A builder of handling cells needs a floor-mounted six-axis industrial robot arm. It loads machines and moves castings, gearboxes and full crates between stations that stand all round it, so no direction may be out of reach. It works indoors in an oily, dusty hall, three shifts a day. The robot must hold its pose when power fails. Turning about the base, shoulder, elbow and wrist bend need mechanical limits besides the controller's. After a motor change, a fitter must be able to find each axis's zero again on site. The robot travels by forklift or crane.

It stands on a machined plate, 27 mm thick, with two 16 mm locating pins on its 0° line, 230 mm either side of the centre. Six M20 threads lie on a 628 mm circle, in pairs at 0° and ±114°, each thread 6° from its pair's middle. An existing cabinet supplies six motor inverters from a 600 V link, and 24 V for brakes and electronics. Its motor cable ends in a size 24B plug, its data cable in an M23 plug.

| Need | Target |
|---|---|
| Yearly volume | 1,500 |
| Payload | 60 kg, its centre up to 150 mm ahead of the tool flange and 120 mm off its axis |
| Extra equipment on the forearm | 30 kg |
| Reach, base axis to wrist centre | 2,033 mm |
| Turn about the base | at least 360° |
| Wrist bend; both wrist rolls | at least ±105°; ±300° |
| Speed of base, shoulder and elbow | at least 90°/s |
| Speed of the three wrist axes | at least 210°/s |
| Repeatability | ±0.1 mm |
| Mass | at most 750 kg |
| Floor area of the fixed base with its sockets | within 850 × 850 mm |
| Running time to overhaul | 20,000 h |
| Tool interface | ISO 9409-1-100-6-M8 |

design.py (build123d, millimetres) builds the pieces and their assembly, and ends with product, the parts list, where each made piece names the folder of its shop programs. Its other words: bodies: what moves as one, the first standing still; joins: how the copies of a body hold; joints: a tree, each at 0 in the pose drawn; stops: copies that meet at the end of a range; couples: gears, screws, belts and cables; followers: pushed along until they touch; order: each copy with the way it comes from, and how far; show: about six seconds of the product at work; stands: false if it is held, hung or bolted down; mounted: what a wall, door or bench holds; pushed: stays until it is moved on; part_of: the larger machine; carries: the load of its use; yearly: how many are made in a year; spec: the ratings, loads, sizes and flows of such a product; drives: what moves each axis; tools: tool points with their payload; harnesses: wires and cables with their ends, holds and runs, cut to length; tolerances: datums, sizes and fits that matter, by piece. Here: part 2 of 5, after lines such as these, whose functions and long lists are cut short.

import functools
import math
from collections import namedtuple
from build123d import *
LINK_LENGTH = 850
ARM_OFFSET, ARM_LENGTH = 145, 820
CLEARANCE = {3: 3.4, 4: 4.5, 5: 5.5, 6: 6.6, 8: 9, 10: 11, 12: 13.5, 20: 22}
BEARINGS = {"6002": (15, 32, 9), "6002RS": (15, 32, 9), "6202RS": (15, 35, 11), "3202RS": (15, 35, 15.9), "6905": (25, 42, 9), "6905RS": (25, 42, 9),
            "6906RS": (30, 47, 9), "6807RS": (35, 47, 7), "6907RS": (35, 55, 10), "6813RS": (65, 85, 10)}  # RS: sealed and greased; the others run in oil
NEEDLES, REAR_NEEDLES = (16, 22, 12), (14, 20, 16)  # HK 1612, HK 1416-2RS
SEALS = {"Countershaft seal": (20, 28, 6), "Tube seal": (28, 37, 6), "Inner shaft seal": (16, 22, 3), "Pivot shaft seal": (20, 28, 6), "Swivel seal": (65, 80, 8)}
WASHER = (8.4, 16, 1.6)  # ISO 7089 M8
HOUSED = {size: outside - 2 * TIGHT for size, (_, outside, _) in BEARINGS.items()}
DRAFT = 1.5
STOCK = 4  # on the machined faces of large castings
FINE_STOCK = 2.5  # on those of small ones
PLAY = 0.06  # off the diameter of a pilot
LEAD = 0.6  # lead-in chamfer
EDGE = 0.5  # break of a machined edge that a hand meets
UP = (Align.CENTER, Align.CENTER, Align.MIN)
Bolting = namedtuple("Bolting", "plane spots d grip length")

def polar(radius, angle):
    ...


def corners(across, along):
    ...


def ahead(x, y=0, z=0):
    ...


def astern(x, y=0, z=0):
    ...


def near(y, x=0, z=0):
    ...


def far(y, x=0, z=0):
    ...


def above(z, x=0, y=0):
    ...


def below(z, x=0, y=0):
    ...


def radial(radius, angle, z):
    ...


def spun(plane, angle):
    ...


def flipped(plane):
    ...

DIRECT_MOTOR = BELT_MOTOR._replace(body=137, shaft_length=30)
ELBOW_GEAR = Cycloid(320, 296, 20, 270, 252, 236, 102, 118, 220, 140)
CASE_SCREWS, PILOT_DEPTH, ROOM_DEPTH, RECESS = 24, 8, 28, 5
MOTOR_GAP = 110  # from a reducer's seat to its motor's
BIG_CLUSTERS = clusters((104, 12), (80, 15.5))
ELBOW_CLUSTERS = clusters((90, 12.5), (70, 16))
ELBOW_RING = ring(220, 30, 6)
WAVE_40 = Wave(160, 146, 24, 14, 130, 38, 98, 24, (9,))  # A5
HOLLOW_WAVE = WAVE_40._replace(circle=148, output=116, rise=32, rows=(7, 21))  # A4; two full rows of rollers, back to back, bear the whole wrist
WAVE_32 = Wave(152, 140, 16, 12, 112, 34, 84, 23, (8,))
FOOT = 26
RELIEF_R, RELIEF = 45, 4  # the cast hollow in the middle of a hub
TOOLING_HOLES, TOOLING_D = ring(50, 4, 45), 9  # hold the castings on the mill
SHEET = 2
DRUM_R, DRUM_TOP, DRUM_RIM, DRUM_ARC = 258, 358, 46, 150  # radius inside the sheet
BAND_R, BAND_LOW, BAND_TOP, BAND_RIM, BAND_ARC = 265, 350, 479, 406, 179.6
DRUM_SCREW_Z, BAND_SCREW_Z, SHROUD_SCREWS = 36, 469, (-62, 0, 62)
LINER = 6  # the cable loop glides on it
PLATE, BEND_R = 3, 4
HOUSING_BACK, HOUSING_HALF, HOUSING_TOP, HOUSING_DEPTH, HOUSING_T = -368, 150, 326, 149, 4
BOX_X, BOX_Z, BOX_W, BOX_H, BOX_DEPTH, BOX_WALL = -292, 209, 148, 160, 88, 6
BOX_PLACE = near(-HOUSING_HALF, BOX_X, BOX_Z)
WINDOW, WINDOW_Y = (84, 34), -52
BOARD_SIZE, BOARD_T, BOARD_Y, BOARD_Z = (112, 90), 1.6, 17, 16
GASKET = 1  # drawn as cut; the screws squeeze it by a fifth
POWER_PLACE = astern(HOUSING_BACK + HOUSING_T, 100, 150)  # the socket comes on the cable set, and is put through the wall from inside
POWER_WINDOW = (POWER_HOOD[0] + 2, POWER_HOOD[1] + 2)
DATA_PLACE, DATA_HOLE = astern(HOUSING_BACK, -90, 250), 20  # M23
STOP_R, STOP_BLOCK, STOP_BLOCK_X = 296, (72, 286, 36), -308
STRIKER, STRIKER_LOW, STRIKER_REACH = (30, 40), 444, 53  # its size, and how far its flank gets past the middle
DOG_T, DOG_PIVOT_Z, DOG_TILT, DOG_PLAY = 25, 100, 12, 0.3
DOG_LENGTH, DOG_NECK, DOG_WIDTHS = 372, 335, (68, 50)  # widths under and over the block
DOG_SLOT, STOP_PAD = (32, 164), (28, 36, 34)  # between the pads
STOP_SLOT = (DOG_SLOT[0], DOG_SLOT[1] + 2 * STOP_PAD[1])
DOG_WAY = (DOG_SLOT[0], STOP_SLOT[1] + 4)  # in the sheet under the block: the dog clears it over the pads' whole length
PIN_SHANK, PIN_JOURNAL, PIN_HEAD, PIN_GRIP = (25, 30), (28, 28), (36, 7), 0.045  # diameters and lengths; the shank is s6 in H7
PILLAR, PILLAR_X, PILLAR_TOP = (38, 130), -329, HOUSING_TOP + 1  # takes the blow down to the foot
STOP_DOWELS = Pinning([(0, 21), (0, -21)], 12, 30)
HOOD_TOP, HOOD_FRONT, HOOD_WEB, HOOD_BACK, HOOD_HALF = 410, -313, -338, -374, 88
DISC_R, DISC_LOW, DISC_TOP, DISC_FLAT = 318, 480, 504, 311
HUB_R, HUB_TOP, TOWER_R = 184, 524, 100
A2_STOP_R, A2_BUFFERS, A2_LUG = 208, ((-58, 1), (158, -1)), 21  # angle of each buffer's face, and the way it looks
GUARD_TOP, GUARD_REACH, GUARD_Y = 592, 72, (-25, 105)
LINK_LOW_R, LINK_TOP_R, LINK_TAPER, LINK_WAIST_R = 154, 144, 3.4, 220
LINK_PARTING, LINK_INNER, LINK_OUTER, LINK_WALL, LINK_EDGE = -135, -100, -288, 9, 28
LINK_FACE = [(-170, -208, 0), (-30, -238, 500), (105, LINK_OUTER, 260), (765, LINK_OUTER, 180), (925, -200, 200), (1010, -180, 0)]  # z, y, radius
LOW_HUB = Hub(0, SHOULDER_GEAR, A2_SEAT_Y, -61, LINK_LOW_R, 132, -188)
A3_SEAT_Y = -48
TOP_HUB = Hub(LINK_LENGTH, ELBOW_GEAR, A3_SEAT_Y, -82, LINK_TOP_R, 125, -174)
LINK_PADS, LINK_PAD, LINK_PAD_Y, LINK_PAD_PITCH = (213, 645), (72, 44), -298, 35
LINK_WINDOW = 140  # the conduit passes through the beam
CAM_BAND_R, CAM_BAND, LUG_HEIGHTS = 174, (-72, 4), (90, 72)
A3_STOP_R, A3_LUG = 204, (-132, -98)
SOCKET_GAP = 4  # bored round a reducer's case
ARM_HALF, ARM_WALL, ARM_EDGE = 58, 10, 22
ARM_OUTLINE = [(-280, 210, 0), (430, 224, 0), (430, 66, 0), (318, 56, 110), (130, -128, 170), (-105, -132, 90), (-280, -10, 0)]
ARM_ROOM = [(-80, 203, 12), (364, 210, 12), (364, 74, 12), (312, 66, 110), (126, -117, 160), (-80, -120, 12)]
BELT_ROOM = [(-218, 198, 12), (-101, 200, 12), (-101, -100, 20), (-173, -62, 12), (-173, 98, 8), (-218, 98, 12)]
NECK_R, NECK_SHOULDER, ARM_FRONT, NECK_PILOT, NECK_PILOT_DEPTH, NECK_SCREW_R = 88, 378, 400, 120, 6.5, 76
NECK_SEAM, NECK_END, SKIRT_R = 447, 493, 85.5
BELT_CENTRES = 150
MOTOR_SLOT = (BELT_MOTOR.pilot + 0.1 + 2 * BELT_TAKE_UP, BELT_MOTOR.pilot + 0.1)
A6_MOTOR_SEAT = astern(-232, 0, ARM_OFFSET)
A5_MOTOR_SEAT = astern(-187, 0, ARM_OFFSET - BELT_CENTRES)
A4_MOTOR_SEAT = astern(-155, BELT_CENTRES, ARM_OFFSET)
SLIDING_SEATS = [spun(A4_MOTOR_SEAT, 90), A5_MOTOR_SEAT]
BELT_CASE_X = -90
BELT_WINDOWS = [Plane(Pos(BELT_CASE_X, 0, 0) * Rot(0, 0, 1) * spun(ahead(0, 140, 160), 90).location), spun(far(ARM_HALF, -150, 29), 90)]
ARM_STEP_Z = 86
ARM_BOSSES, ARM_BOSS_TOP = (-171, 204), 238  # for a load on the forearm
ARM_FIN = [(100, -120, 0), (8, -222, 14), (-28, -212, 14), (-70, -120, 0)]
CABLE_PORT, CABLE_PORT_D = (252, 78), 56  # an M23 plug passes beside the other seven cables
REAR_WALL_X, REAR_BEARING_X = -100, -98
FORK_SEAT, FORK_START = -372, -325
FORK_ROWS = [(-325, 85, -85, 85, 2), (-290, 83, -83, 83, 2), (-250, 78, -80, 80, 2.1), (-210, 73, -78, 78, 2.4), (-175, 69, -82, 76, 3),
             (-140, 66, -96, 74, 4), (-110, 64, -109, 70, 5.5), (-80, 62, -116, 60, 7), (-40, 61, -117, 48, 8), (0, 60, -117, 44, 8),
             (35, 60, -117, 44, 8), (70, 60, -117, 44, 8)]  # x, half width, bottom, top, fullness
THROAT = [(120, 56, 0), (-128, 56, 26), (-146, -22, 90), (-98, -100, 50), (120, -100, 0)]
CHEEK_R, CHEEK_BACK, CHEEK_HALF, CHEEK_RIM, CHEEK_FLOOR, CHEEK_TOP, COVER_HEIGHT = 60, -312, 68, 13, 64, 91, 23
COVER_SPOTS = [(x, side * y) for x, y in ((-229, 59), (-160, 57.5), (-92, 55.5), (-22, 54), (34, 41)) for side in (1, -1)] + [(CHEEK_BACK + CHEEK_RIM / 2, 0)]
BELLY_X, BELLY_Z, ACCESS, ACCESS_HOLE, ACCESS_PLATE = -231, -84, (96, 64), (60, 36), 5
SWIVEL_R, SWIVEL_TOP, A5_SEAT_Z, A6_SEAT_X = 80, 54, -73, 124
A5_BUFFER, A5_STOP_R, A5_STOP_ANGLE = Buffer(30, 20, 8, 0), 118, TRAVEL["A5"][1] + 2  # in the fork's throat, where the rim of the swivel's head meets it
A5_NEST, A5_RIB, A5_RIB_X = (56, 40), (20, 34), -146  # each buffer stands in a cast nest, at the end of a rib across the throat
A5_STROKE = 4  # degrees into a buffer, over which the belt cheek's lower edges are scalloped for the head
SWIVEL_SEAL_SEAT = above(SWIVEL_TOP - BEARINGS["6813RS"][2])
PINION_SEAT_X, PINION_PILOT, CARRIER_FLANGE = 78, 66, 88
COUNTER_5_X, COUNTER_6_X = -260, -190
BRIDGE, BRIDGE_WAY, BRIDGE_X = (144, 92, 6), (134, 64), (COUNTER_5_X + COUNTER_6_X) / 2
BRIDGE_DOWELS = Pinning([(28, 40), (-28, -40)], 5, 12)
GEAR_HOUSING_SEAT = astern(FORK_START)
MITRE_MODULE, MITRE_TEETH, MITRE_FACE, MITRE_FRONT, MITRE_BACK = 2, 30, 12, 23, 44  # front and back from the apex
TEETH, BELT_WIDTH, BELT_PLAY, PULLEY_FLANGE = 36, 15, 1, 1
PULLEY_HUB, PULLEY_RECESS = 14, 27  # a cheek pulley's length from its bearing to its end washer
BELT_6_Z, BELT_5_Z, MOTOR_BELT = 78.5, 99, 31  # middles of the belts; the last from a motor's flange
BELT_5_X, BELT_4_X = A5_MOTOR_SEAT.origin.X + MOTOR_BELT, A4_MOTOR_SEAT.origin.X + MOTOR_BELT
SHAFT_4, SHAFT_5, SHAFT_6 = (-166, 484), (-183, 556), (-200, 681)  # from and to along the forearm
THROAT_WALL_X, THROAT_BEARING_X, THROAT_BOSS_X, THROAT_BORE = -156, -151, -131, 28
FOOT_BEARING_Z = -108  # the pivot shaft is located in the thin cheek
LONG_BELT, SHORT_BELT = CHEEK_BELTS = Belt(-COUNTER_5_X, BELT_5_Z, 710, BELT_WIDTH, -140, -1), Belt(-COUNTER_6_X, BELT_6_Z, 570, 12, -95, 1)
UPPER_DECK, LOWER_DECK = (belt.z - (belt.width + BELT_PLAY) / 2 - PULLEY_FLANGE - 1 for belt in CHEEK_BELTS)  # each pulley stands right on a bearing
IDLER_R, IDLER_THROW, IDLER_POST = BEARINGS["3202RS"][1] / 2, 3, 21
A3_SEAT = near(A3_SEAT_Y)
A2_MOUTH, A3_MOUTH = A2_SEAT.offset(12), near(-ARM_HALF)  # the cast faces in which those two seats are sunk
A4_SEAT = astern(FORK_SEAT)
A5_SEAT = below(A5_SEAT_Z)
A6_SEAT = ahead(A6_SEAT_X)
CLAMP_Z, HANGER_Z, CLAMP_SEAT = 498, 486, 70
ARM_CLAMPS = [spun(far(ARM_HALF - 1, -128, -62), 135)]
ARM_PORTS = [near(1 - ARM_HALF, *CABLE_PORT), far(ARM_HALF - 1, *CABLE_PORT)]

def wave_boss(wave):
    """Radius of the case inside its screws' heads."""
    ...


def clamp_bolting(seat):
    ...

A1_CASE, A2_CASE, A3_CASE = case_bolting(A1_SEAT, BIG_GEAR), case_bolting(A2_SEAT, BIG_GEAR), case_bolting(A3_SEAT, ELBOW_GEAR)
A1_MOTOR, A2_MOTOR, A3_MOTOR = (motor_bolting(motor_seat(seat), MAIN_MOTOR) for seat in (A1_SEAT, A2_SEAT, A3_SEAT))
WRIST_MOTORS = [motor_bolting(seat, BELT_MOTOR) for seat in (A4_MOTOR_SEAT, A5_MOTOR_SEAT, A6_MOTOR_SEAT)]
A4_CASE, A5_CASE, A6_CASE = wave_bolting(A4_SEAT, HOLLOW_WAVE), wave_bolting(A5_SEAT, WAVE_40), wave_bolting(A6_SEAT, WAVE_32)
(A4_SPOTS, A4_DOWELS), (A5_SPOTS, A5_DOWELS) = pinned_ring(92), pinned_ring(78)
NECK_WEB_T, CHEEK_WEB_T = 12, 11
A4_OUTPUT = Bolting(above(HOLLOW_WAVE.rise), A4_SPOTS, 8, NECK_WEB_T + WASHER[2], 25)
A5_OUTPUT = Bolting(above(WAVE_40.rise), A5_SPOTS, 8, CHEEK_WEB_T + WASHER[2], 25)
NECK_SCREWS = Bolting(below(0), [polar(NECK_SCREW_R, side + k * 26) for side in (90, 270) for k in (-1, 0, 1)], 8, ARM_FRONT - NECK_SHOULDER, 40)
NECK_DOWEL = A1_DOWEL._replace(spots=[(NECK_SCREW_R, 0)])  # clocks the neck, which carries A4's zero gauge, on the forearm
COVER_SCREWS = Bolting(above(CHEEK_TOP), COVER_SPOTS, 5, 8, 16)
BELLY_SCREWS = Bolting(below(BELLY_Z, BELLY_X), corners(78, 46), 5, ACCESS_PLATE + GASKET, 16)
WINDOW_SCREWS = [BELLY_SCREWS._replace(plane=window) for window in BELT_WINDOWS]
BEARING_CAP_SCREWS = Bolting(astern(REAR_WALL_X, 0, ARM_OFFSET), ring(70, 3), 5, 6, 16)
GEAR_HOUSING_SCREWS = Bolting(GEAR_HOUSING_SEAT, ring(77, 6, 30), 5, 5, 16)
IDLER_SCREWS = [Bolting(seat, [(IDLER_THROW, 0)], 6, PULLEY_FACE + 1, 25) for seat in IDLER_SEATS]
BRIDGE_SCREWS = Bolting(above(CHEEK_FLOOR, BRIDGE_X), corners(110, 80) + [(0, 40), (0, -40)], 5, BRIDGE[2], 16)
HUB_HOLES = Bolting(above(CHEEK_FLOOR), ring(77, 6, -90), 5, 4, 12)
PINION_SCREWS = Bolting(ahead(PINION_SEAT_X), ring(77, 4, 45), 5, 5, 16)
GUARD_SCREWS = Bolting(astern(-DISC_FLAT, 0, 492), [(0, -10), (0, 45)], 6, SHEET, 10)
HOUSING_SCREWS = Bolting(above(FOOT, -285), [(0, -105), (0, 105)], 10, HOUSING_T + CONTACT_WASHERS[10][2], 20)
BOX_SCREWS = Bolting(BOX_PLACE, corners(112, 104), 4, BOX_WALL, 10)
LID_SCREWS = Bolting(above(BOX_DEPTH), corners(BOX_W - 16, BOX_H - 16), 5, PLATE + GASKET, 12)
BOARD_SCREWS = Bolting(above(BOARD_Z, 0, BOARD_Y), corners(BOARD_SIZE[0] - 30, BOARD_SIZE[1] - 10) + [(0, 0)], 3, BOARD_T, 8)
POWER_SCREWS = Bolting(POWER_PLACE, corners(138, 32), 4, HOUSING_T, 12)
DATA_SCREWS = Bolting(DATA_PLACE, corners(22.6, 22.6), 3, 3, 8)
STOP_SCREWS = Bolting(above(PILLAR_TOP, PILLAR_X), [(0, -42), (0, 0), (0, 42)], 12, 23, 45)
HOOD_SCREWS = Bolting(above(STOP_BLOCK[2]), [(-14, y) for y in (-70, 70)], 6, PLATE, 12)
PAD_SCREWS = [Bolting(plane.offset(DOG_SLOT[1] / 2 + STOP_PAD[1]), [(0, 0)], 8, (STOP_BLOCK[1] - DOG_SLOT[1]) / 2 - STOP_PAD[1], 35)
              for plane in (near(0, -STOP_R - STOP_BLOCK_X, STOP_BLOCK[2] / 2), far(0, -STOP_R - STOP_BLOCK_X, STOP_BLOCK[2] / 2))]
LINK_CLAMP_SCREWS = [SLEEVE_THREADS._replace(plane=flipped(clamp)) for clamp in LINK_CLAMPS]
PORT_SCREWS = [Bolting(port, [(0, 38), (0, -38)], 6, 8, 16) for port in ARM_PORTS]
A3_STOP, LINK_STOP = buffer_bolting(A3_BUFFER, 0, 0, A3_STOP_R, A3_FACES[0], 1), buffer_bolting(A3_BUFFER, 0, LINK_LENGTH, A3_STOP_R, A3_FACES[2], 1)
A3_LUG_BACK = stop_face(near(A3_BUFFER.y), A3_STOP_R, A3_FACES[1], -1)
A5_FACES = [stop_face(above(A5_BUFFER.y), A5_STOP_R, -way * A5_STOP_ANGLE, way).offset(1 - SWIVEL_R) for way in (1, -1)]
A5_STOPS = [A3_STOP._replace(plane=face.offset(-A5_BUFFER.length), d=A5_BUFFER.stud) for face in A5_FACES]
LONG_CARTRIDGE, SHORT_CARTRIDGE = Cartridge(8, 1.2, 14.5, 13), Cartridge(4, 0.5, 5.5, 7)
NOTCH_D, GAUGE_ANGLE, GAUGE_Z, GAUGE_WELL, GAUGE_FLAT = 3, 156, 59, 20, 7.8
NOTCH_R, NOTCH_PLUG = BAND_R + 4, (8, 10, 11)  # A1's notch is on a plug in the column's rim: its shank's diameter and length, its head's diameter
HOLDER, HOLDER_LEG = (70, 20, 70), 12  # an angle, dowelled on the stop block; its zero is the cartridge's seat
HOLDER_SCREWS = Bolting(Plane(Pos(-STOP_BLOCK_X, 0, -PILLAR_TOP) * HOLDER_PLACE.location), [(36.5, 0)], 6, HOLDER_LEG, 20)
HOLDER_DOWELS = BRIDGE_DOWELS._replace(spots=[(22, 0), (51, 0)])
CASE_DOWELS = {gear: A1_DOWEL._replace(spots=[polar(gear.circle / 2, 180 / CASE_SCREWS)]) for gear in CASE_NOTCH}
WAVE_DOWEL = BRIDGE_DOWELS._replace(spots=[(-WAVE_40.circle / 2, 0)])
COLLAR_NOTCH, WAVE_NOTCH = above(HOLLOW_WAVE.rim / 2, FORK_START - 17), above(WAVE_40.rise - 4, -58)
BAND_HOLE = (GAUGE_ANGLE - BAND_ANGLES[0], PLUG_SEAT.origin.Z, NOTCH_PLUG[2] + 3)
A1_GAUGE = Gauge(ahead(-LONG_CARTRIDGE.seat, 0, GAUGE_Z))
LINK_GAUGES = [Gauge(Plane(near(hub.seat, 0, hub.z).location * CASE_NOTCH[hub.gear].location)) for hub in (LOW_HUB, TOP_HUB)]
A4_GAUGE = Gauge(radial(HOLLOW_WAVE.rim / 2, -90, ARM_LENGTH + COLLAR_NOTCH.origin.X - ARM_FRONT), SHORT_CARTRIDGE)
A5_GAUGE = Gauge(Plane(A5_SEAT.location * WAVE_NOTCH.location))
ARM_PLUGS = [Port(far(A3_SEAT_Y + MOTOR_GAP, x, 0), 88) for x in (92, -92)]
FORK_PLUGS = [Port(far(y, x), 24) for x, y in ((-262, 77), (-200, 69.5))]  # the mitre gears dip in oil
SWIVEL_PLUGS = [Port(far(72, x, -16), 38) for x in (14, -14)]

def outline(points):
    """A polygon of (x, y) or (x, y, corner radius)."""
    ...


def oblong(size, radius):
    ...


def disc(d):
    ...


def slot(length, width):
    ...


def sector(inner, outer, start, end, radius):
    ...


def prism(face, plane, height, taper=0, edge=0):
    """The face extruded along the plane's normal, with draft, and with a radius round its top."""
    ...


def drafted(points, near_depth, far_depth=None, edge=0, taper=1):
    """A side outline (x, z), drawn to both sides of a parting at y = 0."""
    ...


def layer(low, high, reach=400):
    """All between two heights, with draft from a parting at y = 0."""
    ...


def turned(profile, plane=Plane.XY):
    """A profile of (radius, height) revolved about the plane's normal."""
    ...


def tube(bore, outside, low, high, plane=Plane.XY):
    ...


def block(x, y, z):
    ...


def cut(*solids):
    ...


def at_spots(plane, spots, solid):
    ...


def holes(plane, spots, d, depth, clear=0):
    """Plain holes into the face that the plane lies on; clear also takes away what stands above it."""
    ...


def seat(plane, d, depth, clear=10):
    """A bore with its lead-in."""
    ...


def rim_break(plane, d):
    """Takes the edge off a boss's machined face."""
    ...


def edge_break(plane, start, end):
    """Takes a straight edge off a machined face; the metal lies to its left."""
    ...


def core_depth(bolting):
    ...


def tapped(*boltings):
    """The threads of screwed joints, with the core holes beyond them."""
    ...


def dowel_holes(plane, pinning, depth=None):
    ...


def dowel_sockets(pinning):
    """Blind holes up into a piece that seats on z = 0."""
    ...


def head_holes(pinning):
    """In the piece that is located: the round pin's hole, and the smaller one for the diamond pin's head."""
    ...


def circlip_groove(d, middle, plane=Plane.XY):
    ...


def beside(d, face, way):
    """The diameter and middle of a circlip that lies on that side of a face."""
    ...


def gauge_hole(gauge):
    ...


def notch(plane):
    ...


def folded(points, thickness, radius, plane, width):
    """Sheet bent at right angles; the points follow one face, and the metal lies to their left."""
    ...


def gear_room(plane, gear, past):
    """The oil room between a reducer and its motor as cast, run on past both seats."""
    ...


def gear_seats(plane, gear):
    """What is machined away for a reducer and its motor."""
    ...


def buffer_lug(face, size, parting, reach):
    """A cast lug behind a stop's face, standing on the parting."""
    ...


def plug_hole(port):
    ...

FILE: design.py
# ---- Link arm ---------------------------------------------------------------------------------
def link_outline(inset):
    x, z = polar(LINK_LOW_R - inset, LINK_TAPER)
    narrow = x - (LINK_LENGTH - z) * math.tan(math.radians(LINK_TAPER))
    with BuildSketch() as shape:
        with BuildLine():
            ThreePointArc((-x, z), (0, inset - LINK_LOW_R), (x, z))
            Polyline((x, z), (narrow, LINK_LENGTH), (-narrow, LINK_LENGTH), (-x, z))
        make_face()
        with Locations(Pos(0, LINK_LENGTH) * Rot(0, 0, -90)):
            Circle(LINK_TOP_R - inset)
        fillet(shape.vertices().filter_by_position(Axis.Y, LINK_LENGTH / 2, LINK_LENGTH - 10), LINK_WAIST_R + inset)
    return shape.face()


def link_body(inset):
    """The beam, or with an inset the room inside it."""
    with BuildPart() as beam:
        add(prism(link_outline(inset), near(LINK_PARTING), 170, DRAFT))
        face = [(y + inset, z, radius) for z, y, radius in LINK_FACE]
        cut(prism(outline([*face, (-340, face[-1][1]), (-340, face[0][1])]), Plane.YZ.offset(-200), 400))
        flanks = [e for e in beam.edges() if e.bounding_box().max.Y < LINK_PARTING - 10 and e.bounding_box().size.Z > 0.1]
        fillet(flanks, LINK_EDGE - inset)
        inner = prism(link_outline(inset), near(LINK_PARTING), LINK_INNER - LINK_PARTING - inset, DRAFT, 22 - inset)
        add(inner.mirror(near(LINK_PARTING)))
    return beam.part


@functools.cache
def link_skin():
    with BuildPart() as body:
        add(link_body(0))
        for hub in (LOW_HUB, TOP_HUB):
            add(prism(disc(2 * hub.radius - 2), far(LINK_PARTING, 0, hub.z), hub.skirt + STOCK - LINK_PARTING, 1))
        for z in LINK_PADS:
            add(prism(oblong(LINK_PAD, 14), near(LINK_OUTER + 2, 0, z), LINK_OUTER + 2 - LINK_PAD_Y, 8, 2))
        add(prism(sector(140, CAM_BAND_R, -CAM_BAND[1], -CAM_BAND[0], 6), far(LINK_PARTING), 72, DRAFT, 3))
        add(prism(sector(A2_STOP_R - 26, A2_STOP_R + 26, -90 - A2_LUG, -90 + A2_LUG, 5), far(LINK_PARTING), LUG_HEIGHTS[0], 1, 3))
        add(prism(sector(A3_STOP_R - 20, A3_STOP_R + 20, -A3_LUG[1], -A3_LUG[0], 5), far(LINK_PARTING, 0, LINK_LENGTH), LUG_HEIGHTS[1], 1, 3))
        add(buffer_lug(LINK_STOP.plane, (30, 44), far(LINK_PARTING), LUG_HEIGHTS[1] + 1))
    return body.part


def link_pocket(hub):
    floor = near(hub.floor, 0, hub.z)
    return turned([(0, -8), (RELIEF_R - 5, -8, 4), (RELIEF_R, 3, 2), (hub.pocket, 3, 4), (hub.pocket + 3, hub.floor + 320), (0, hub.floor + 320)], floor)


@functools.cache
def link_room():
    """The beam's hollow with a window into each pocket."""
    with BuildPart() as room:
        add(link_body(LINK_WALL))
        for hub in (LOW_HUB, TOP_HUB):
            cut(tube(0, 2 * hub.radius - 6, 0, 400, near(0, 0, hub.z)))
        add(prism(oblong((LINK_WINDOW, 76), 24), above(100, 0, -233), 80))
        add(prism(oblong((LINK_WINDOW, 88), 24), above(LINK_LENGTH - 180, 0, -227), 90))
    return room.part


def link_socket(hub):
    """Where the reducer stands inside a hub's skirt, as cast."""
    r, pilot, floor = hub.gear.body / 2 + SOCKET_GAP - STOCK, hub.gear.output / 2 - STOCK, RECESS + 3
    return turned([(0, -RELIEF), (RELIEF_R - 4, -RELIEF, 3), (RELIEF_R + 3, 3), (pilot - 1, 3), (pilot, floor), (r, floor, 2), (r + 2, 100), (0, 100)],
                  link_face(hub))


def skirt_rim(hub):
    """The skirt's machined face, and the diameter that the draft leaves there."""
    return far(hub.skirt, 0, hub.z), 2 * (hub.radius - 1 - (hub.skirt - LINK_PARTING) * math.tan(math.radians(1)))


def link_face(hub):
    return far(hub.seat - hub.gear.length, 0, hub.z)


LINK_PAD_HEADS = [(b.plane.offset(b.grip), b.spots) for b in LINK_CLAMP_SCREWS]
GAUGE_FLATS = [Plane(g.plane.offset(g.cartridge.seat + 10).origin, g.plane.y_dir, (0, 1, 0)).offset(-GAUGE_FLAT) for g in LINK_GAUGES]
LOW_FLOOR, TOP_FLOOR = near(LOW_HUB.floor), spun(near(TOP_HUB.floor, 0, LINK_LENGTH), 180)


def make_link_arm():
    with BuildPart() as link:
        add(link_skin())
        cut(link_room())
        for hub in (LOW_HUB, TOP_HUB):
            cut(link_pocket(hub), link_socket(hub))
            cut(tube(0, 2 * hub.pocket - 10, 0, 6, near(hub.floor, 0, hub.z)), tube(0, 2 * hub.radius + 4, 0, 8, far(hub.skirt, 0, hub.z)),
                seat(link_face(hub).offset(RECESS), hub.gear.output, RECESS, 1))
            cut(tube(0, hub.gear.body + 2 * SOCKET_GAP, RECESS, 100, link_face(hub)), rim_break(*skirt_rim(hub)))
        for heads_seat in LINK_PAD_HEADS:
            cut(*holes(*heads_seat, 11, 0, 8), *holes(*heads_seat, CLEARANCE[6], 13))
        cut(*[prism(slot(80, 20), flat, 40) for flat in GAUGE_FLATS])
        cut(*holes(LOW_FLOOR, BIG_CLUSTERS, CLEARANCE[12], 45), *holes(TOP_FLOOR, ELBOW_CLUSTERS, CLEARANCE[10], 26),
            *holes(TOP_FLOOR, ELBOW_RING, CLEARANCE[8], 26), *holes(LOW_FLOOR, TOOLING_HOLES, TOOLING_D, 45),
            *holes(TOP_FLOOR, TOOLING_HOLES, TOOLING_D, 45), *map(gauge_hole, LINK_GAUGES), *tapped(LINK_STOP))
    return link.part


# ---- Forearm housing --------------------------------------------------------------------------
SHAFT_LINE = ahead(0, 0, ARM_OFFSET)


@functools.cache
def arm_skin():
    upper, lower, side = (s.origin.X - STOCK for s in (A6_MOTOR_SEAT, A5_MOTOR_SEAT, A4_MOTOR_SEAT))
    with BuildPart() as body:
        add(drafted(ARM_OUTLINE, ARM_HALF, edge=ARM_EDGE))
        add(turned([(0, -300), (400, -300), (400, 318), (104, 345), (NECK_R - 2, NECK_SHOULDER + 4), (0, NECK_SHOULDER + 4)], SHAFT_LINE), mode=Mode.INTERSECT)
        add(drafted([(upper, 260), (upper, ARM_STEP_Z), (lower, ARM_STEP_Z, 6), (lower, -200), (450, -200), (450, 260)], 70), mode=Mode.INTERSECT)
        add(turned([(0, 344), (50, 344), (NECK_R, 364, 8), (NECK_R, ARM_FRONT + STOCK), (0, ARM_FRONT + STOCK)], SHAFT_LINE))
        add(prism(disc(ELBOW_GEAR.rim + 4), near(0), STOCK - A3_SEAT_Y, 1))
        add(prism(disc(2 * TOWER_R + 6), far(0), A3_SEAT_Y + MOTOR_GAP + STOCK, 1))
        add(prism(outline(ARM_FIN), near(0), 36, 2, 5))
        add(prism(outline([(side - 3, -205, 5), (BELT_CASE_X, -205, 14), (BELT_CASE_X, -85, 14), (side - 3, -85, 5)]), far(0), BELT_CENTRES + 58, 1))  # the A4 belt's case
        for x in ARM_BOSSES:
            add(drafted([(x - 17, 195), (x + 24, 195), (x + 14, ARM_BOSS_TOP, 5), (x - 15, ARM_BOSS_TOP, 5)], 44, edge=3))
        add(buffer_lug(A3_STOP.plane, (44, 50), near(0), 97))
        add(buffer_lug(A3_LUG_BACK, (36, 50), near(0), 96))
    return body.part


@functools.cache
def arm_room():
    """The beam's hollow and the belt room, joined by the shafts' tunnel."""
    with BuildPart() as room:
        add(drafted(ARM_ROOM, ARM_HALF - ARM_WALL, edge=10))
        add(turned([(0, -300), (400, -300), (400, 300), (92, 335), (52, 366), (0, 366)], SHAFT_LINE), mode=Mode.INTERSECT)
        add(drafted(BELT_ROOM, ARM_HALF - ARM_WALL - 2, edge=6))
        add(prism(oblong((37, 96), 4), far(0, -122.5, ARM_OFFSET), BELT_CENTRES + 48, edge=3))
        cut(turned([(0, -70), (176, -70), (176, -18, 8), (122, -18, 4), (118, -10, 4), (TOWER_R + 2, -10, 6), (TOWER_R + 2, 70), (0, 70)], far(0)))
        add(drafted([(-172, 120, 6), (-140, 120, 6), (-140, -46, 6), (-172, -46, 6)], 32.5, edge=3))  # the A5 belt passes the reducer's boss
        add(turned([(0, -270), (43, -270), (43, REAR_WALL_X), (23, REAR_WALL_X), (23, 350), (44, 350), (44, 450), (0, 450)], SHAFT_LINE))
        add(tube(0, 86, -30, 40, A5_MOTOR_SEAT))
        add([prism(oblong(ACCESS_HOLE, 14), flipped(window), 16) for window in BELT_WINDOWS])
    return room.part


ARM_SIDE_HOLES = [Bolting(plane, [(296, way * 176), (326, way * 99)], 8, 0, 10) for plane, way in ((near(-ARM_HALF), 1), (far(ARM_HALF), -1))]
A3_CASE_HOLES = [A3_CASE._replace(spots=A3_CASE.spots[14:] + A3_CASE.spots[:11]), A3_CASE._replace(spots=A3_CASE.spots[11:14], length=38)]  # three open into the belt room
ARM_LOAD_HOLES = [Bolting(above(ARM_BOSS_TOP, x), [(0, 28), (0, -28)], 8, 0, 14) for x in ARM_BOSSES]
# The straight edges of the three motors' seats, each in its seat's own plane
MOTOR_SEAT_EDGES = [(plane, *ends) for plane, *path in ((A6_MOTOR_SEAT, (44, ARM_HALF), (-58, ARM_HALF), (-59, 0), (-58, -ARM_HALF), (44, -ARM_HALF)),
                                                        (A5_MOTOR_SEAT, (55, ARM_HALF), (-43, ARM_HALF)), (A5_MOTOR_SEAT, (-43, -ARM_HALF), (55, -ARM_HALF)),
                                                        (A4_MOTOR_SEAT, (58.3, -52), (56.4, 58), (-56.4, 58), (-58.3, -52))) for ends in zip(path, path[1:])]
WINDOW_HOLES = [bolting._replace(length=22) for bolting in WINDOW_SCREWS]  # tapped through the wall


def make_forearm_housing():
    front = SHAFT_LINE.offset(ARM_FRONT)
    with BuildPart() as arm:
        add(arm_skin())
        for room in (arm_room(), gear_room(A3_SEAT, ELBOW_GEAR, 40), *gear_seats(A3_SEAT, ELBOW_GEAR)):
            cut(room)
        cut(tube(0, 200, 0, 10, front), block((-250, A6_MOTOR_SEAT.origin.X), (-70, 70), (70, 230)),
            block((-200, A5_MOTOR_SEAT.origin.X), (-70, 70), (-100, 56)), block((-170, A4_MOTOR_SEAT.origin.X), (92, 220), (70, 220)))
        cut(seat(front, NECK_PILOT, NECK_PILOT_DEPTH), seat(A6_MOTOR_SEAT, DIRECT_MOTOR.pilot, 16), *[prism(slot(*MOTOR_SLOT), flipped(face), 17) for face in SLIDING_SEATS],
            seat(BEARING_CAP_SCREWS.plane, BEARINGS["6907RS"][1], 12, 1))
        cut(tube(0, 50, -100, -78, SHAFT_LINE), *[block((330, NECK_SHOULDER), sorted((side * 59, side * 100)), (50, 240)) for side in (1, -1)])
        cut(*holes(front, NECK_SCREWS.spots, CLEARANCE[8], 23), *[prism(slot(96, 64), spun(port, 90), 3) for port in ARM_PORTS],
            *[tube(0, CLAMP_SEAT, 0, 3, clamp) for clamp in ARM_CLAMPS], *dowel_holes(A3_SEAT, CASE_DOWELS[ELBOW_GEAR]), *dowel_holes(front, NECK_DOWEL))
        cut(*[tube(0, CABLE_PORT_D, -14, 1, port) for port in ARM_PORTS], *[cutter for port in ARM_PLUGS for cutter in plug_hole(port)],
            *tapped(*A3_CASE_HOLES, A3_MOTOR, A3_STOP, BEARING_CAP_SCREWS, *WINDOW_HOLES, *ARM_SIDE_HOLES, *WRIST_MOTORS, *PORT_SCREWS, *ARM_LOAD_HOLES,
                    *map(clamp_bolting, ARM_CLAMPS)))
        cut(seat(A3_MOUTH, ELBOW_GEAR.rim + 6, 1, 1), rim_break(A3_MOTOR.plane, 2 * TOWER_R + 4), rim_break(front, 2 * NECK_R))
        for edge in MOTOR_SEAT_EDGES:
            cut(edge_break(*edge))
    return arm.part


# ---- Wrist castings ---------------------------------------------------------------------------
NECK_WEB = ARM_LENGTH + FORK_SEAT - HOLLOW_WAVE.rise - ARM_FRONT  # where the A4 reducer seats, from the neck's rear face
NECK_HEADS = below(NECK_WEB - NECK_WEB_T)


def neck_profiles():
    """Outside, front bore and rear bore of the wrist neck."""
    seam, end, pilot, skirt = NECK_SEAM - ARM_FRONT, NECK_END - ARM_FRONT, (NECK_PILOT - PLAY) / 2, HOLLOW_WAVE.rim / 2 + 1
    outside = [(pilot - LEAD, -4), (pilot, LEAD - 4), (pilot, 0), (NECK_R - 1, 0), (NECK_R, 1), (NECK_R, seam - 1), (NECK_R - 1, seam),
               (SKIRT_R, seam), (SKIRT_R, end - 1), (SKIRT_R - 1, end)]
    floor, boss = NECK_WEB + HOLLOW_WAVE.rise - HOLLOW_WAVE.flange - 7, wave_boss(HOLLOW_WAVE) + 1  # clear of the case and its screws
    front = [(skirt + LEAD, end), (skirt, end - LEAD), (skirt, floor), (boss, floor), (boss, NECK_WEB + 4), (boss - 1, NECK_WEB + 3), (HOLLOW_WAVE.output / 2 + LEAD, NECK_WEB + 3),
             (HOLLOW_WAVE.output / 2, NECK_WEB + 3 - LEAD), (HOLLOW_WAVE.output / 2, NECK_WEB), (24, NECK_WEB)]
    rear = [(24, NECK_WEB - NECK_WEB_T), (55, NECK_WEB - NECK_WEB_T), (55, -4)]
    return outside, front, rear


def make_wrist_neck():
    with BuildPart() as neck:
        add(turned([point for profile in neck_profiles() for point in profile]))
        cut(*holes(NECK_HEADS, A4_OUTPUT.spots, CLEARANCE[8], 15), *dowel_holes(NECK_HEADS, A4_DOWELS, 15), *dowel_sockets(NECK_DOWEL), *tapped(NECK_SCREWS), gauge_hole(A4_GAUGE))
    return neck.part


def fork_section(x, half, low, high, fullness):
    """A superellipse across the fork; its crown and keel lean away from the parting."""
    middle, rise, lean = (low + high) / 2, (high - low) / 2, math.tan(math.radians(DRAFT))
    edges = []
    for side in (1, -1):
        points = []
        for k in range(17):
            u, v = polar(1, 180 * k / 16)
            scale = (abs(u) ** fullness + abs(v) ** fullness) ** (-1 / fullness)
            points.append((x, side * half * v * scale, middle + (rise - lean * half * v * scale) * u * scale))
        edges.append(Edge.make_spline(points, [(0, side * 14, -14 * lean), (0, -side * 14, -14 * lean)], parameters=list(range(17)), scale=False))
    return Wire(edges)

def cheek_outline(inset):
    splay = math.degrees(math.atan2(CHEEK_HALF - CHEEK_R, -CHEEK_BACK))
    x, y = polar(CHEEK_R - inset, 90 - splay)
    back, half = CHEEK_BACK + inset, CHEEK_HALF - inset
    with BuildSketch() as shape:
        with BuildLine():
            ThreePointArc((x, -y), (CHEEK_R - inset, 0), (x, y))
            Polyline((x, y), (back + 2, half), (back, 0), (back + 2, -half), (x, -y))
        make_face()
        fillet(shape.vertices().group_by(Axis.X)[1], max(20 - inset, 8))
        fillet(shape.vertices().sort_by(Axis.X)[0], 100)
    return shape.face()


def swivel_head(front):
    return turned([(0, 20), (48, 20), (54, 79, 25), (SWIVEL_R - 1, 108, 20), (SWIVEL_R - 1, front), (0, front)], ahead(0))


@functools.cache
def fork_skin():
    with BuildPart() as body:
        add(Solid.make_loft([fork_section(*row) for row in FORK_ROWS]))
        cut(block((10, 100), (-100, 100), (-150, 100)) - tube(0, 2 * CHEEK_R + 4, -160, 110))
        add(prism(cheek_outline(0), above(0), 110) & layer(10, CHEEK_TOP + FINE_STOCK + 1))
        cut(block((-200, 110), (-90, 90), (-130, 70)) - drafted([*THROAT, (120, -150), (-250, -150), (-250, 90), (120, 90)], 100))
        add(tube(0, WAVE_40.output, -108, -80) & layer(-110, A5_SEAT_Z - WAVE_40.rise + FINE_STOCK))
        add(prism(oblong((ACCESS[0] + 2, ACCESS[1] + 2), 16), above(-100, BELLY_X), 40)
            & drafted([(BELLY_X + u, BELLY_Z - FINE_STOCK + 20 + v) for u, v in corners(ACCESS[0] + 1, 40)], 50))
        add(tube(0, HOLLOW_WAVE.rim + 2 * FINE_STOCK, FORK_SEAT - STOCK, FORK_START, ahead(0)))
        add(tube(0, 44, THROAT_WALL_X, 0, ahead(0)) & drafted([(THROAT_BOSS_X - 20 + u, v) for u, v in corners(40, 60)], 30))
        add(drafted([(A5_RIB_X + u, v) for u, v in corners(*A5_RIB)], 45))
        cut(*[prism(oblong(A5_NEST, 6), flipped(face), A5_BUFFER.length, 5, 2) for face in A5_FACES])
        cut(*[Rot(0, 0, way * (A5_STOP_ANGLE + A5_STROKE)) * swivel_head(A6_SEAT_X) for way in (1, -1)])
    return body.part


@functools.cache
def fork_room():
    """The gear room with the bosses for the buffers' studs, the belt channel above it with the idlers' posts, and their openings."""
    pilot_floor = FORK_SEAT + HOLLOW_WAVE.depth + 1 - FINE_STOCK
    with BuildPart() as room:
        add(turned([(0, -304), (68, -304, 10), (54, THROAT_WALL_X, 12), (0, THROAT_WALL_X)], ahead(0)) & block((-310, -150), (-80, 80), (-66, 48)))
        cut(*[prism(disc(3 * b.d), flipped(b.plane), core_depth(b) + 7, 3, 3) for b in A5_STOPS])
        add(prism(cheek_outline(CHEEK_RIM), below(130), 130 - CHEEK_FLOOR - 2, edge=2))
        cut(*[post for b in IDLER_SCREWS for post in holes(b.plane, b.spots, IDLER_POST, 25, 2)])
        add(prism(slot(*[size - 2 * FINE_STOCK for size in BRIDGE_WAY]), above(20, BRIDGE_X), 60))
        add(prism(oblong(ACCESS_HOLE, 14), above(-115, BELLY_X), 80))
        add(turned([(0, FORK_SEAT - 35), (62.5, FORK_SEAT - 35), (62.5, pilot_floor, 3), (30.5, pilot_floor), (30.5, -300), (0, -300)], ahead(0)))
    return room.part


THROAT_CIRCLIP, FOOT_CIRCLIP = beside(32, THROAT_BEARING_X, -1), beside(32, FOOT_BEARING_Z, -1)
CHEEK_HEADS = below(A5_SEAT_Z - WAVE_40.rise - CHEEK_WEB_T)


def make_wrist_fork():
    pad = A5_SEAT_Z - WAVE_40.rise
    with BuildPart() as fork:
        add(fork_skin())
        cut(fork_room())
        cut(block((-330, 70), (-80, 80), (CHEEK_TOP, 110)), block((-285, -175), (-40, 40), (-95, BELLY_Z)), tube(0, 104, pad, pad + 6),
            tube(HOLLOW_WAVE.rim, 180, FORK_SEAT, FORK_START, ahead(0)), tube(0, 180, 0, 10, A4_SEAT))
        chamfer(fork.faces().filter_by(Plane.XY).sort_by(Axis.Z)[-1].outer_wire().edges(), EDGE)
        cut(rim_break(A4_SEAT, HOLLOW_WAVE.rim))
        cut(seat(A4_SEAT, HOLLOW_WAVE.body, HOLLOW_WAVE.depth + 1), tube(0, CARRIER_FLANGE + 1, CHEEK_FLOOR, 70),
            prism(oblong((BRIDGE[0] + 1, BRIDGE[1] + 1), 9), above(CHEEK_FLOOR, BRIDGE_X), 6))
        cut(tube(0, CARRIER_FLANGE + 2, 0, 10, GEAR_HOUSING_SEAT), seat(astern(THROAT_WALL_X), HOUSED["6002"], THROAT_BEARING_X + 9 - THROAT_WALL_X, 1),
            seat(above(CHEEK_FLOOR), BEARINGS["6813RS"][0], 12), prism(slot(*BRIDGE_WAY), below(CHEEK_FLOOR, BRIDGE_X), 24))
        cut(tube(0, THROAT_BORE, -120, -90), tube(0, HOUSED["6002"], -120, FOOT_BEARING_Z + BEARINGS["6002"][2]), circlip_groove(*FOOT_CIRCLIP))
        cut(seat(GEAR_HOUSING_SEAT, PINION_PILOT, 23, 1), tube(0, THROAT_BORE, THROAT_BEARING_X, THROAT_BOSS_X + 1, ahead(0)), circlip_groove(*THROAT_CIRCLIP, ahead(0)),
            *holes(CHEEK_HEADS, A5_OUTPUT.spots, WASHER[1] + 2, 0, 12), tube(0, GAUGE_WELL, LONG_CARTRIDGE.seat, 30, A5_GAUGE.plane),
            *[face for b in IDLER_SCREWS for face in holes(b.plane, b.spots, IDLER_POST + 4, 0, 3)])
        cut(*holes(CHEEK_HEADS, A5_OUTPUT.spots, CLEARANCE[8], 15), *dowel_holes(CHEEK_HEADS.offset(10), A5_DOWELS, 25), *dowel_holes(BRIDGE_SCREWS.plane, BRIDGE_DOWELS),
            *tapped(A4_CASE, COVER_SCREWS, BELLY_SCREWS, BRIDGE_SCREWS, HUB_HOLES, GEAR_HOUSING_SCREWS, *IDLER_SCREWS, *A5_STOPS), gauge_hole(A5_GAUGE), notch(COLLAR_NOTCH),
            *[cutter for port in FORK_PLUGS for cutter in plug_hole(port)])
    return fork.part


@functools.cache
def swivel_skin():
    low, high, front = A5_SEAT_Z - STOCK, SWIVEL_TOP + STOCK, A6_SEAT_X + STOCK
    with BuildPart() as body:
        add(turned([(0, low - 1), (SWIVEL_R, low - 1), (SWIVEL_R, -56), (SWIVEL_R - 3, -53), (SWIVEL_R - 3, 4, 30), (52, 46, 10), (51, high + 1), (0, high + 1)],
                   spun(Plane.XY, 180)) & layer(low, high))
        add(swivel_head(front))
    return body.part


@functools.cache
def swivel_room():
    with BuildPart() as room:
        add(turned([(0, -105), (62.5, -105), (62.5, -36.5, 3), (42, -36.5, 2), (42, 26, 8), (37, 36), (37, 85), (0, 85)], spun(Plane.XY, 180)))
        add(turned([(0, 20), (30.5, 20), (30.5, PINION_SEAT_X + FINE_STOCK), (42, PINION_SEAT_X + FINE_STOCK, 2), (43, 91.5), (53.5, 91.5, 3), (53.5, 160), (0, 160)], ahead(0)))
        add(prism(oblong((40, 36), 8), above(-40, 43), 20))
    return room.part


def make_swivel_housing():
    with BuildPart() as swivel:
        add(swivel_skin())
        cut(swivel_room())
        cut(tube(0, WAVE_40.rim + 4, 0, 12, A5_SEAT), tube(0, 130, SWIVEL_TOP, 70), tube(0, 170, 0, 10, A6_SEAT))
        cut(seat(A5_SEAT, WAVE_40.body, WAVE_40.depth + 1), seat(above(SWIVEL_TOP), HOUSED["6813RS"], BEARINGS["6813RS"][2]), seat(A6_SEAT, WAVE_32.body, WAVE_32.depth + 1))
        cut(seat(SWIVEL_SEAL_SEAT, SEALS["Swivel seal"][1], SEALS["Swivel seal"][2] + 0.5, 1), tube(0, CARRIER_FLANGE + 2, PINION_SEAT_X, 95, ahead(0)))
        cut(seat(ahead(PINION_SEAT_X), PINION_PILOT, 58), *dowel_holes(A5_SEAT, WAVE_DOWEL))
        cut(*tapped(A5_CASE, A6_CASE, PINION_SCREWS), *[cutter for port in SWIVEL_PLUGS for cutter in plug_hole(port)])
    return swivel.part


def cover_blank():
    with BuildPart() as casting:
        add(prism(cheek_outline(0), above(-FINE_STOCK), COVER_HEIGHT + FINE_STOCK, 2, 15))
        cut(prism(cheek_outline(CHEEK_RIM + 1), above(-FINE_STOCK), COVER_HEIGHT + FINE_STOCK - 4, 2, 5))
    return casting.part


COVER_NOTCHES = [spun(above(COVER_SCREWS.grip - GASKET, x, y), math.degrees(math.atan2(y, max(x, 0))) if y else 180) for x, y in COVER_SPOTS]  # open outward


def make_cheek_cover():
    with BuildPart() as cover:
        add(cover_blank())
        cut(block((-330, 70), (-80, 80), (-5, 0)), *[prism(Pos(8, 0) * slot(26, 10), plane, 20) for plane in COVER_NOTCHES])
        chamfer(cover.faces().sort_by(Axis.Z)[0].outer_wire().edges(), EDGE)
        cut(*holes(above(COVER_SCREWS.grip - GASKET), COVER_SPOTS, CLEARANCE[5], 12))
    return cover.part


def box_blank():
    mouth = below(BOX_DEPTH + FINE_STOCK)
    with BuildPart() as casting:
        add(prism(oblong((BOX_W, BOX_H), 7), mouth, BOX_DEPTH + 2 * FINE_STOCK, 1))
        cut(prism(oblong((BOX_W - 2 * BOX_WALL, BOX_H - 2 * BOX_WALL), 20), mouth, BOX_DEPTH + FINE_STOCK - BOX_WALL, 1, 2))
        add(at_spots(above(BOX_WALL, 0, BOARD_Y), BOARD_SCREWS.spots, turned([(0, 0), (6, 0), (3.6, BOARD_Z - BOX_WALL + 1), (0, BOARD_Z - BOX_WALL + 1)])))
        cut(prism(oblong(WINDOW, 12), below(BOX_WALL, 0, WINDOW_Y), 12, 3))
    return casting.part


def make_resolver_box():
    with BuildPart() as box:
        add(box_blank())
        cut(block((-90, 90), (-90, 90), (-5, 0)), block((-90, 90), (-90, 90), (BOX_DEPTH, BOX_DEPTH + 5)),
            *holes(BOARD_SCREWS.plane, BOARD_SCREWS.spots, 10, 0, 3))
        cut(*holes(above(BOX_WALL), BOX_SCREWS.spots, CLEARANCE[BOX_SCREWS.d], BOX_WALL), *tapped(LID_SCREWS, BOARD_SCREWS))
    return box.part


# ---- Sheet metal and gaskets ------------------------------------------------------------------
# Radius, lower and upper edge, arc, and the holes as (angle, height, diameter)
DRUM_SHELL = DRUM_R, FOOT + 0.5, DRUM_TOP, DRUM_ARC, [(angle, DRUM_SCREW_Z, CLEARANCE[6]) for angle in SHROUD_SCREWS]
DRUM_BAND = BAND_R, BAND_LOW, BAND_TOP, BAND_ARC, [(angle, BAND_SCREW_Z, CLEARANCE[6]) for angle in SHROUD_SCREWS] + [BAND_HOLE]
DRUM_LINER = DRUM_R - LINER, DRUM_RIM + 2, DRUM_TOP, DRUM_ARC - 2, []


def shroud(radius, low, high, arc, openings, wall=SHEET):
    with BuildPart() as shell:
        add(Solid.revolve(Plane.XZ * outline([(radius, low), (radius + wall, low), (radius + wall, high), (radius, high)]), arc, Axis.Z),
            rotation=(0, 0, -arc / 2))
        for angle, z, d in openings:
            cut(tube(0, d, -1, wall + 1, radial(radius, angle, z)))
    return shell.part


def make_drum_shell():
    return shroud(*DRUM_SHELL)


def make_drum_liner():
    return shroud(*DRUM_LINER, LINER)


def make_drum_band():
    return shroud(*DRUM_BAND)


def make_junction_housing():
    """An open guard that drains at its foot; the sockets and the resolver box on it are each sealed."""
    wall, bend, front, gap = HOUSING_T, BEND_R + HOUSING_T, HOUSING_BACK + HOUSING_DEPTH, 0.4
    ears = (HOUSING_BACK + bend + 2, front)
    with BuildPart() as housing:
        add(folded([(front, HOUSING_HALF), (HOUSING_BACK, HOUSING_HALF), (HOUSING_BACK, -HOUSING_HALF), (front, -HOUSING_HALF)],
                   wall, BEND_R, above(FOOT + bend), HOUSING_TOP - FOOT - 2 * bend))
        add(folded([(front, HOUSING_TOP), (HOUSING_BACK, HOUSING_TOP), (HOUSING_BACK, FOOT), (front, FOOT)],
                   wall, BEND_R, near(HOUSING_HALF - bend), 2 * (HOUSING_HALF - bend)))
        add([block(ears, (y, y + wall), (FOOT, HOUSING_TOP)) for y in (-HOUSING_HALF, HOUSING_HALF - wall)])
        add([block(ears, (wall + gap - HOUSING_HALF, HOUSING_HALF - wall - gap), (z, z + wall)) for z in (FOOT, HOUSING_TOP - wall)])
        cut(tube(0, 2 * (DRUM_R + SHEET + 0.5), 0, HOUSING_TOP + 1))
        pillar, roof = (PILLAR[0] + 4, PILLAR[1] + 6), HOUSING_TOP - wall
        for x, (depth, width), z in ((PILLAR_X, pillar, FOOT), (PILLAR_X, PILLAR, roof), (-STOP_R, DOG_WAY, roof)):  # notches, open toward the drum
            cut(prism(oblong((depth + 80, width), wall), above(z, x + 40), wall))
        for face, plane in housing_windows():
            cut(prism(face, plane.offset(-wall), wall))
        for b in (BOX_SCREWS, DATA_SCREWS):
            cut(*holes(b.plane, b.spots, b.d, wall))
        for b in (HOUSING_SCREWS, POWER_SCREWS):
            cut(*holes(b.plane.offset(wall), b.spots, CLEARANCE[b.d], wall))
    return housing.part


def housing_windows():
    return [(Pos(0, WINDOW_Y) * oblong(WINDOW, 12), BOX_PLACE), (oblong(POWER_WINDOW, 4), POWER_PLACE.offset(HOUSING_T)), (disc(DATA_HOLE + 0.4), DATA_PLACE)]


def make_cable_guard():
    x = -DISC_FLAT - SHEET
    with BuildPart() as guard:
        add(folded([(x + GUARD_REACH, GUARD_TOP), (x, GUARD_TOP), (x, DISC_LOW + 1)], SHEET, SHEET, near(GUARD_Y[1]), GUARD_Y[1] - GUARD_Y[0]))
        cut(*holes(GUARD_SCREWS.plane.offset(SHEET), GUARD_SCREWS.spots, CLEARANCE[6], SHEET))
    return guard.part


def make_stop_hood():
    """Lies on the stop block, over its sunk screws."""
    top = PILLAR_TOP + STOP_BLOCK[2]
    with BuildPart() as hood:
        add(folded([(HOOD_BACK, HOOD_TOP - PLATE), (HOOD_WEB, HOOD_TOP - PLATE), (HOOD_WEB, top), (HOOD_FRONT, top)], PLATE, BEND_R, near(HOOD_HALF), 2 * HOOD_HALF))
        cut(*holes(above(top + PLATE, STOP_BLOCK_X), HOOD_SCREWS.spots, CLEARANCE[6], PLATE))
    return hood.part


def flat_piece(face, thickness, bolting, window=None):
    with BuildPart() as plate:
        extrude(face, thickness, dir=(0, 0, 1))
        cut(*holes(above(thickness), bolting.spots, CLEARANCE[bolting.d], thickness))
        if window:
            extrude(window, thickness, dir=(0, 0, 1), mode=Mode.SUBTRACT)
    return plate.part


def make_box_lid():
    return flat_piece(oblong((BOX_W, BOX_H), 7), PLATE, LID_SCREWS)


def make_box_gasket():
    return flat_piece(oblong((BOX_W, BOX_H), 7), GASKET, LID_SCREWS, oblong((BOX_W - 2 * BOX_WALL, BOX_H - 2 * BOX_WALL), 22))


def make_cheek_gasket():
    return flat_piece(cheek_outline(0), GASKET, COVER_SCREWS, cheek_outline(CHEEK_RIM))


def make_access_gasket():
    return flat_piece(oblong(ACCESS, 15), GASKET, BELLY_SCREWS, oblong(ACCESS_HOLE, 14))


def make_access_cover():
    return flat_piece(oblong(ACCESS, 15), ACCESS_PLATE, BELLY_SCREWS)


def make_resolver_board():
    with BuildPart() as board:
        Box(*BOARD_SIZE, BOARD_T, align=UP)
        cut(*holes(above(BOARD_T), BOARD_SCREWS.spots, 3.2, BOARD_T))
    return board.part


def make_gauge_holder():
    length, width, height = HOLDER
    foot = above(HOLDER_LEG)
    with BuildPart() as holder:
        add(block((-HOLDER_LEG, length - HOLDER_LEG), (-width / 2, width / 2), (0, height)))
        cut(block((0, length), (-width, width), (HOLDER_LEG, height)))
        cut(gauge_hole(A1_GAUGE), *holes(foot, HOLDER_SCREWS.spots, CLEARANCE[HOLDER_SCREWS.d], HOLDER_LEG),
            *[hole for pinning in head_holes(HOLDER_DOWELS) for hole in dowel_holes(foot, pinning, HOLDER_LEG)])
    return holder.part


def notch_plug_profile():
    d, length, head = NOTCH_PLUG
    r, top = d / 2 + 0.015, NOTCH_R - BAND_R
    return [(r - LEAD, -length), (r, 1 - length), (r, 0), (head / 2, 0), (head / 2, top - 1.5), (head / 2 - 1.5, top)]


def make_notch_plug():
    profile = notch_plug_profile()
    with BuildPart() as plug:
        add(turned([(0, profile[0][1]), *profile, (0, profile[-1][1])]))
        cut(notch(above(profile[-1][1])))
    return plug.part


# ---- A1 trailing stop -------------------------------------------------------------------------
STOP_HEADS = above(STOP_SCREWS.grip, PILLAR_X - STOP_BLOCK_X)


def make_stop_block():
    height = STOP_BLOCK[2]
    with BuildPart() as guide:
        Box(*STOP_BLOCK, align=UP)
        cut(prism(oblong(STOP_SLOT, 5.5), above(0, -STOP_R - STOP_BLOCK_X), height), *holes(STOP_HEADS, STOP_SCREWS.spots, 20, 0, height))
        cut(*holes(STOP_HEADS, STOP_SCREWS.spots, CLEARANCE[STOP_SCREWS.d], height), *dowel_holes(STOP_HEADS.offset(height - STOP_SCREWS.grip), STOP_DOWELS, height),
            *[tube(0, CLEARANCE[b.d], -1, b.grip, b.plane) for b in PAD_SCREWS], *dowel_holes(HOLDER_SCREWS.plane, HOLDER_DOWELS), *tapped(HOOD_SCREWS, HOLDER_SCREWS))
    return guide.part


def make_stop_dog():
    """Tipped over, one flank lies flat on a pad, and the other flank of its head on the striker."""
    eye, post = (width / 2 for width in DOG_WIDTHS)
    cos, sin = polar(1, DOG_TILT)
    low, high = ((DOG_SLOT[1] / 2 - half * cos) / sin for half in (eye, post))
    neck, head = ((height * sin - STRIKER_REACH) / cos for height in (DOG_NECK, DOG_LENGTH))
    side = [(eye, -eye, eye - 1), (eye, low, 0), (post, high, 10), (neck, DOG_NECK, 10), (head, DOG_LENGTH, 3)]
    with BuildPart() as dog:
        extrude(outline(side + [(-x, y, radius) for x, y, radius in side[::-1]]), DOG_T, dir=(0, 0, 1))
        cut(tube(0, PIN_JOURNAL[0] + DOG_PLAY, 0, DOG_T))
    return dog.part


def stop_pin_profile():
    shank, journal, head = (PIN_SHANK[0] + PIN_GRIP) / 2, PIN_JOURNAL[0] / 2, PIN_HEAD[0] / 2
    end, neck, top = -PIN_SHANK[1], PIN_JOURNAL[1], PIN_JOURNAL[1] + PIN_HEAD[1]
    return [(shank - LEAD, end), (shank, end + 2), (shank, 0), (journal, 0), (journal, neck), (head, neck), (head, top - LEAD), (head - LEAD, top)]


def make_stop_pin():
    """The dog's pivot."""
    profile = stop_pin_profile()
    with BuildPart() as pin:
        add(turned([(0, profile[0][1]), *profile, (0, profile[-1][1])]))
    return pin.part


# ---- Shafts, pulleys and bearing carriers of the wrist drive ------------------------
# The wrist is screwed on first. The outer shaft, with both pulleys, then slides in from the rear over the middle shaft, which guides its nose, and is turned by hand
# until first its key and then the drive hub's spline find their way. Motors and belts come last.
# Steps: (diameter, from, to), and a gap between two is a cone; keys and circlips: (diameter, middle); tip: the front lead-in, across and along
Shaft = namedtuple("Shaft", "steps bore keys circlips end_screws spline tip", defaults=[(), 0, 0, (LEAD, LEAD)])
END_FLOAT = 0.3  # an end washer is screwed against its shaft, and leaves the bearings unloaded
END_NIP = 0.3  # or it clamps its hub against a shoulder
SLIDE = 0.04  # a sliding fit's play
# Involute splines: hardened, centred on their ground tips and greased; they slide as the forearm warms. The hob runs out in a neck
SPLINE_MODULE, SPLINE_ANGLE, SPLINE_BACKLASH, SPLINE_LENGTH, SPLINE_NECK = 0.5, 25, 0.02, 18, 9
SPLINE_5, SPLINE_6 = 49, 25  # teeth
HUB_GRIP = 0.05  # interference of the pressed toothed rings
# Every lip runs on a hardened, ground track that is wider than the keyed end which passes it first, and a cone leads it on from the seal's back
TRACK, TUBE_TRACK = (SEALS[name][0] for name in ("Countershaft seal", "Tube seal"))
TRACK_Z = MITRE_BACK + BEARINGS["6002"][2]  # where the cone begins, from a gear's apex
TRACK_CONE, SEAL_Z = 2.5, TRACK_Z + 1.5
MITRE_KEY = (MITRE_FRONT + MITRE_BACK) / 2
MITRE_5_X, MITRE_6_X = ARM_LENGTH + COUNTER_5_X, ARM_LENGTH + COUNTER_6_X
CARRIER_BACK = COUNTER_5_X - FORK_START + GEAR_HOUSING_SCREWS.grip  # from the A5 gears' apex
HEAD = (19, MITRE_FRONT - 3, MITRE_FRONT)
WAVE_KEY, WAVE_HUB = -22, -8  # middle of a wave generator's key, and the end of its hub, from the reducer's seat
IDLE_BEARING_X, REAR_NEEDLES_X = -161, -92  # the rear needles lie deep in the middle shaft, which keeps the inner shaft's whirling speed over 6400 rpm
LONG_BEARING_Z, SHORT_BEARING_Z, PIVOT_BEARING_Z = UPPER_DECK - BEARINGS["6202RS"][2], LOWER_DECK - BEARINGS["6002RS"][2], UPPER_DECK - BEARINGS["6002RS"][2]
SLEEVE_TEETH = [BELT_6_Z + side * (SHORT_BELT.width + BELT_PLAY) / 2 for side in (-1, 1)]
SLEEVE_TOP, SLEEVE_SEAT = PIVOT_BEARING_Z - 1, 42
PIVOT_SEAL_Z = SLEEVE_TOP - SEALS["Pivot shaft seal"][2]
SLEEVE_CIRCLIP = beside(25, MITRE_FRONT, -1)


def spline_tip(teeth):
    return SPLINE_MODULE * (teeth + 1.6)


def spline_bore(teeth):
    return SPLINE_MODULE * (teeth - 1.5)


def splined_end(teeth, end):
    neck = end + SPLINE_LENGTH
    return [(spline_tip(teeth), end, neck), (SPLINE_MODULE * (teeth - 3), neck, neck + SPLINE_NECK), (spline_tip(teeth), neck + SPLINE_NECK, neck + SPLINE_NECK)]


def countershaft(bearing_z, deck):
    """The end screws clamp gear and pulley, each with its bearing, against the collar in the middle."""
    steps = [(15, MITRE_FRONT + END_NIP, TRACK_Z), (TRACK - 2, TRACK_Z, TRACK_Z), (TRACK, TRACK_Z + TRACK_CONE, bearing_z), (15, bearing_z, deck + PULLEY_HUB - END_NIP)]
    return Shaft(steps, 0, [(15, MITRE_KEY), (15, deck + (PULLEY_HUB - END_NIP) / 2)], end_screws=2)


OUTER_SHAFT = Shaft([(35, SHAFT_4[0], REAR_BEARING_X + 10), (38, REAR_BEARING_X + 10, SHAFT_4[1] - 50), (35 - SLIDE, SHAFT_4[1] - 50, SHAFT_4[1])], 28,
                    [(35, BELT_4_X), (35, ARM_LENGTH + FORK_SEAT - WAVE_KEY)], [beside(35, IDLE_BEARING_X, -1)], tip=(2, 6))
MIDDLE_SHAFT = Shaft([*splined_end(SPLINE_5, SHAFT_5[0]), (26, SHAFT_5[0] + SPLINE_LENGTH + SPLINE_NECK + 1, MITRE_5_X - CARRIER_BACK - 3),
                      (25, MITRE_5_X - CARRIER_BACK - 3, SHAFT_5[1])], 18,
                     [(25, MITRE_5_X - MITRE_KEY)], [beside(25, MITRE_5_X - CARRIER_BACK, -1), beside(25, MITRE_5_X - MITRE_FRONT, 1)], spline=SPLINE_5)
INNER_SHAFT = Shaft([*splined_end(SPLINE_6, SHAFT_6[0]), (REAR_NEEDLES[0], SHAFT_6[0] + SPLINE_LENGTH + SPLINE_NECK + 1, REAR_NEEDLES_X + 1),
                     (16, REAR_NEEDLES_X + 4, MITRE_6_X - MITRE_BACK), (15, MITRE_6_X - MITRE_BACK, SHAFT_6[1])], 0,
                    [(15, MITRE_6_X - MITRE_KEY)], [beside(15, ARM_LENGTH + THROAT_BEARING_X, -1), beside(15, ARM_LENGTH + THROAT_BEARING_X + 9, 1)], spline=SPLINE_6)
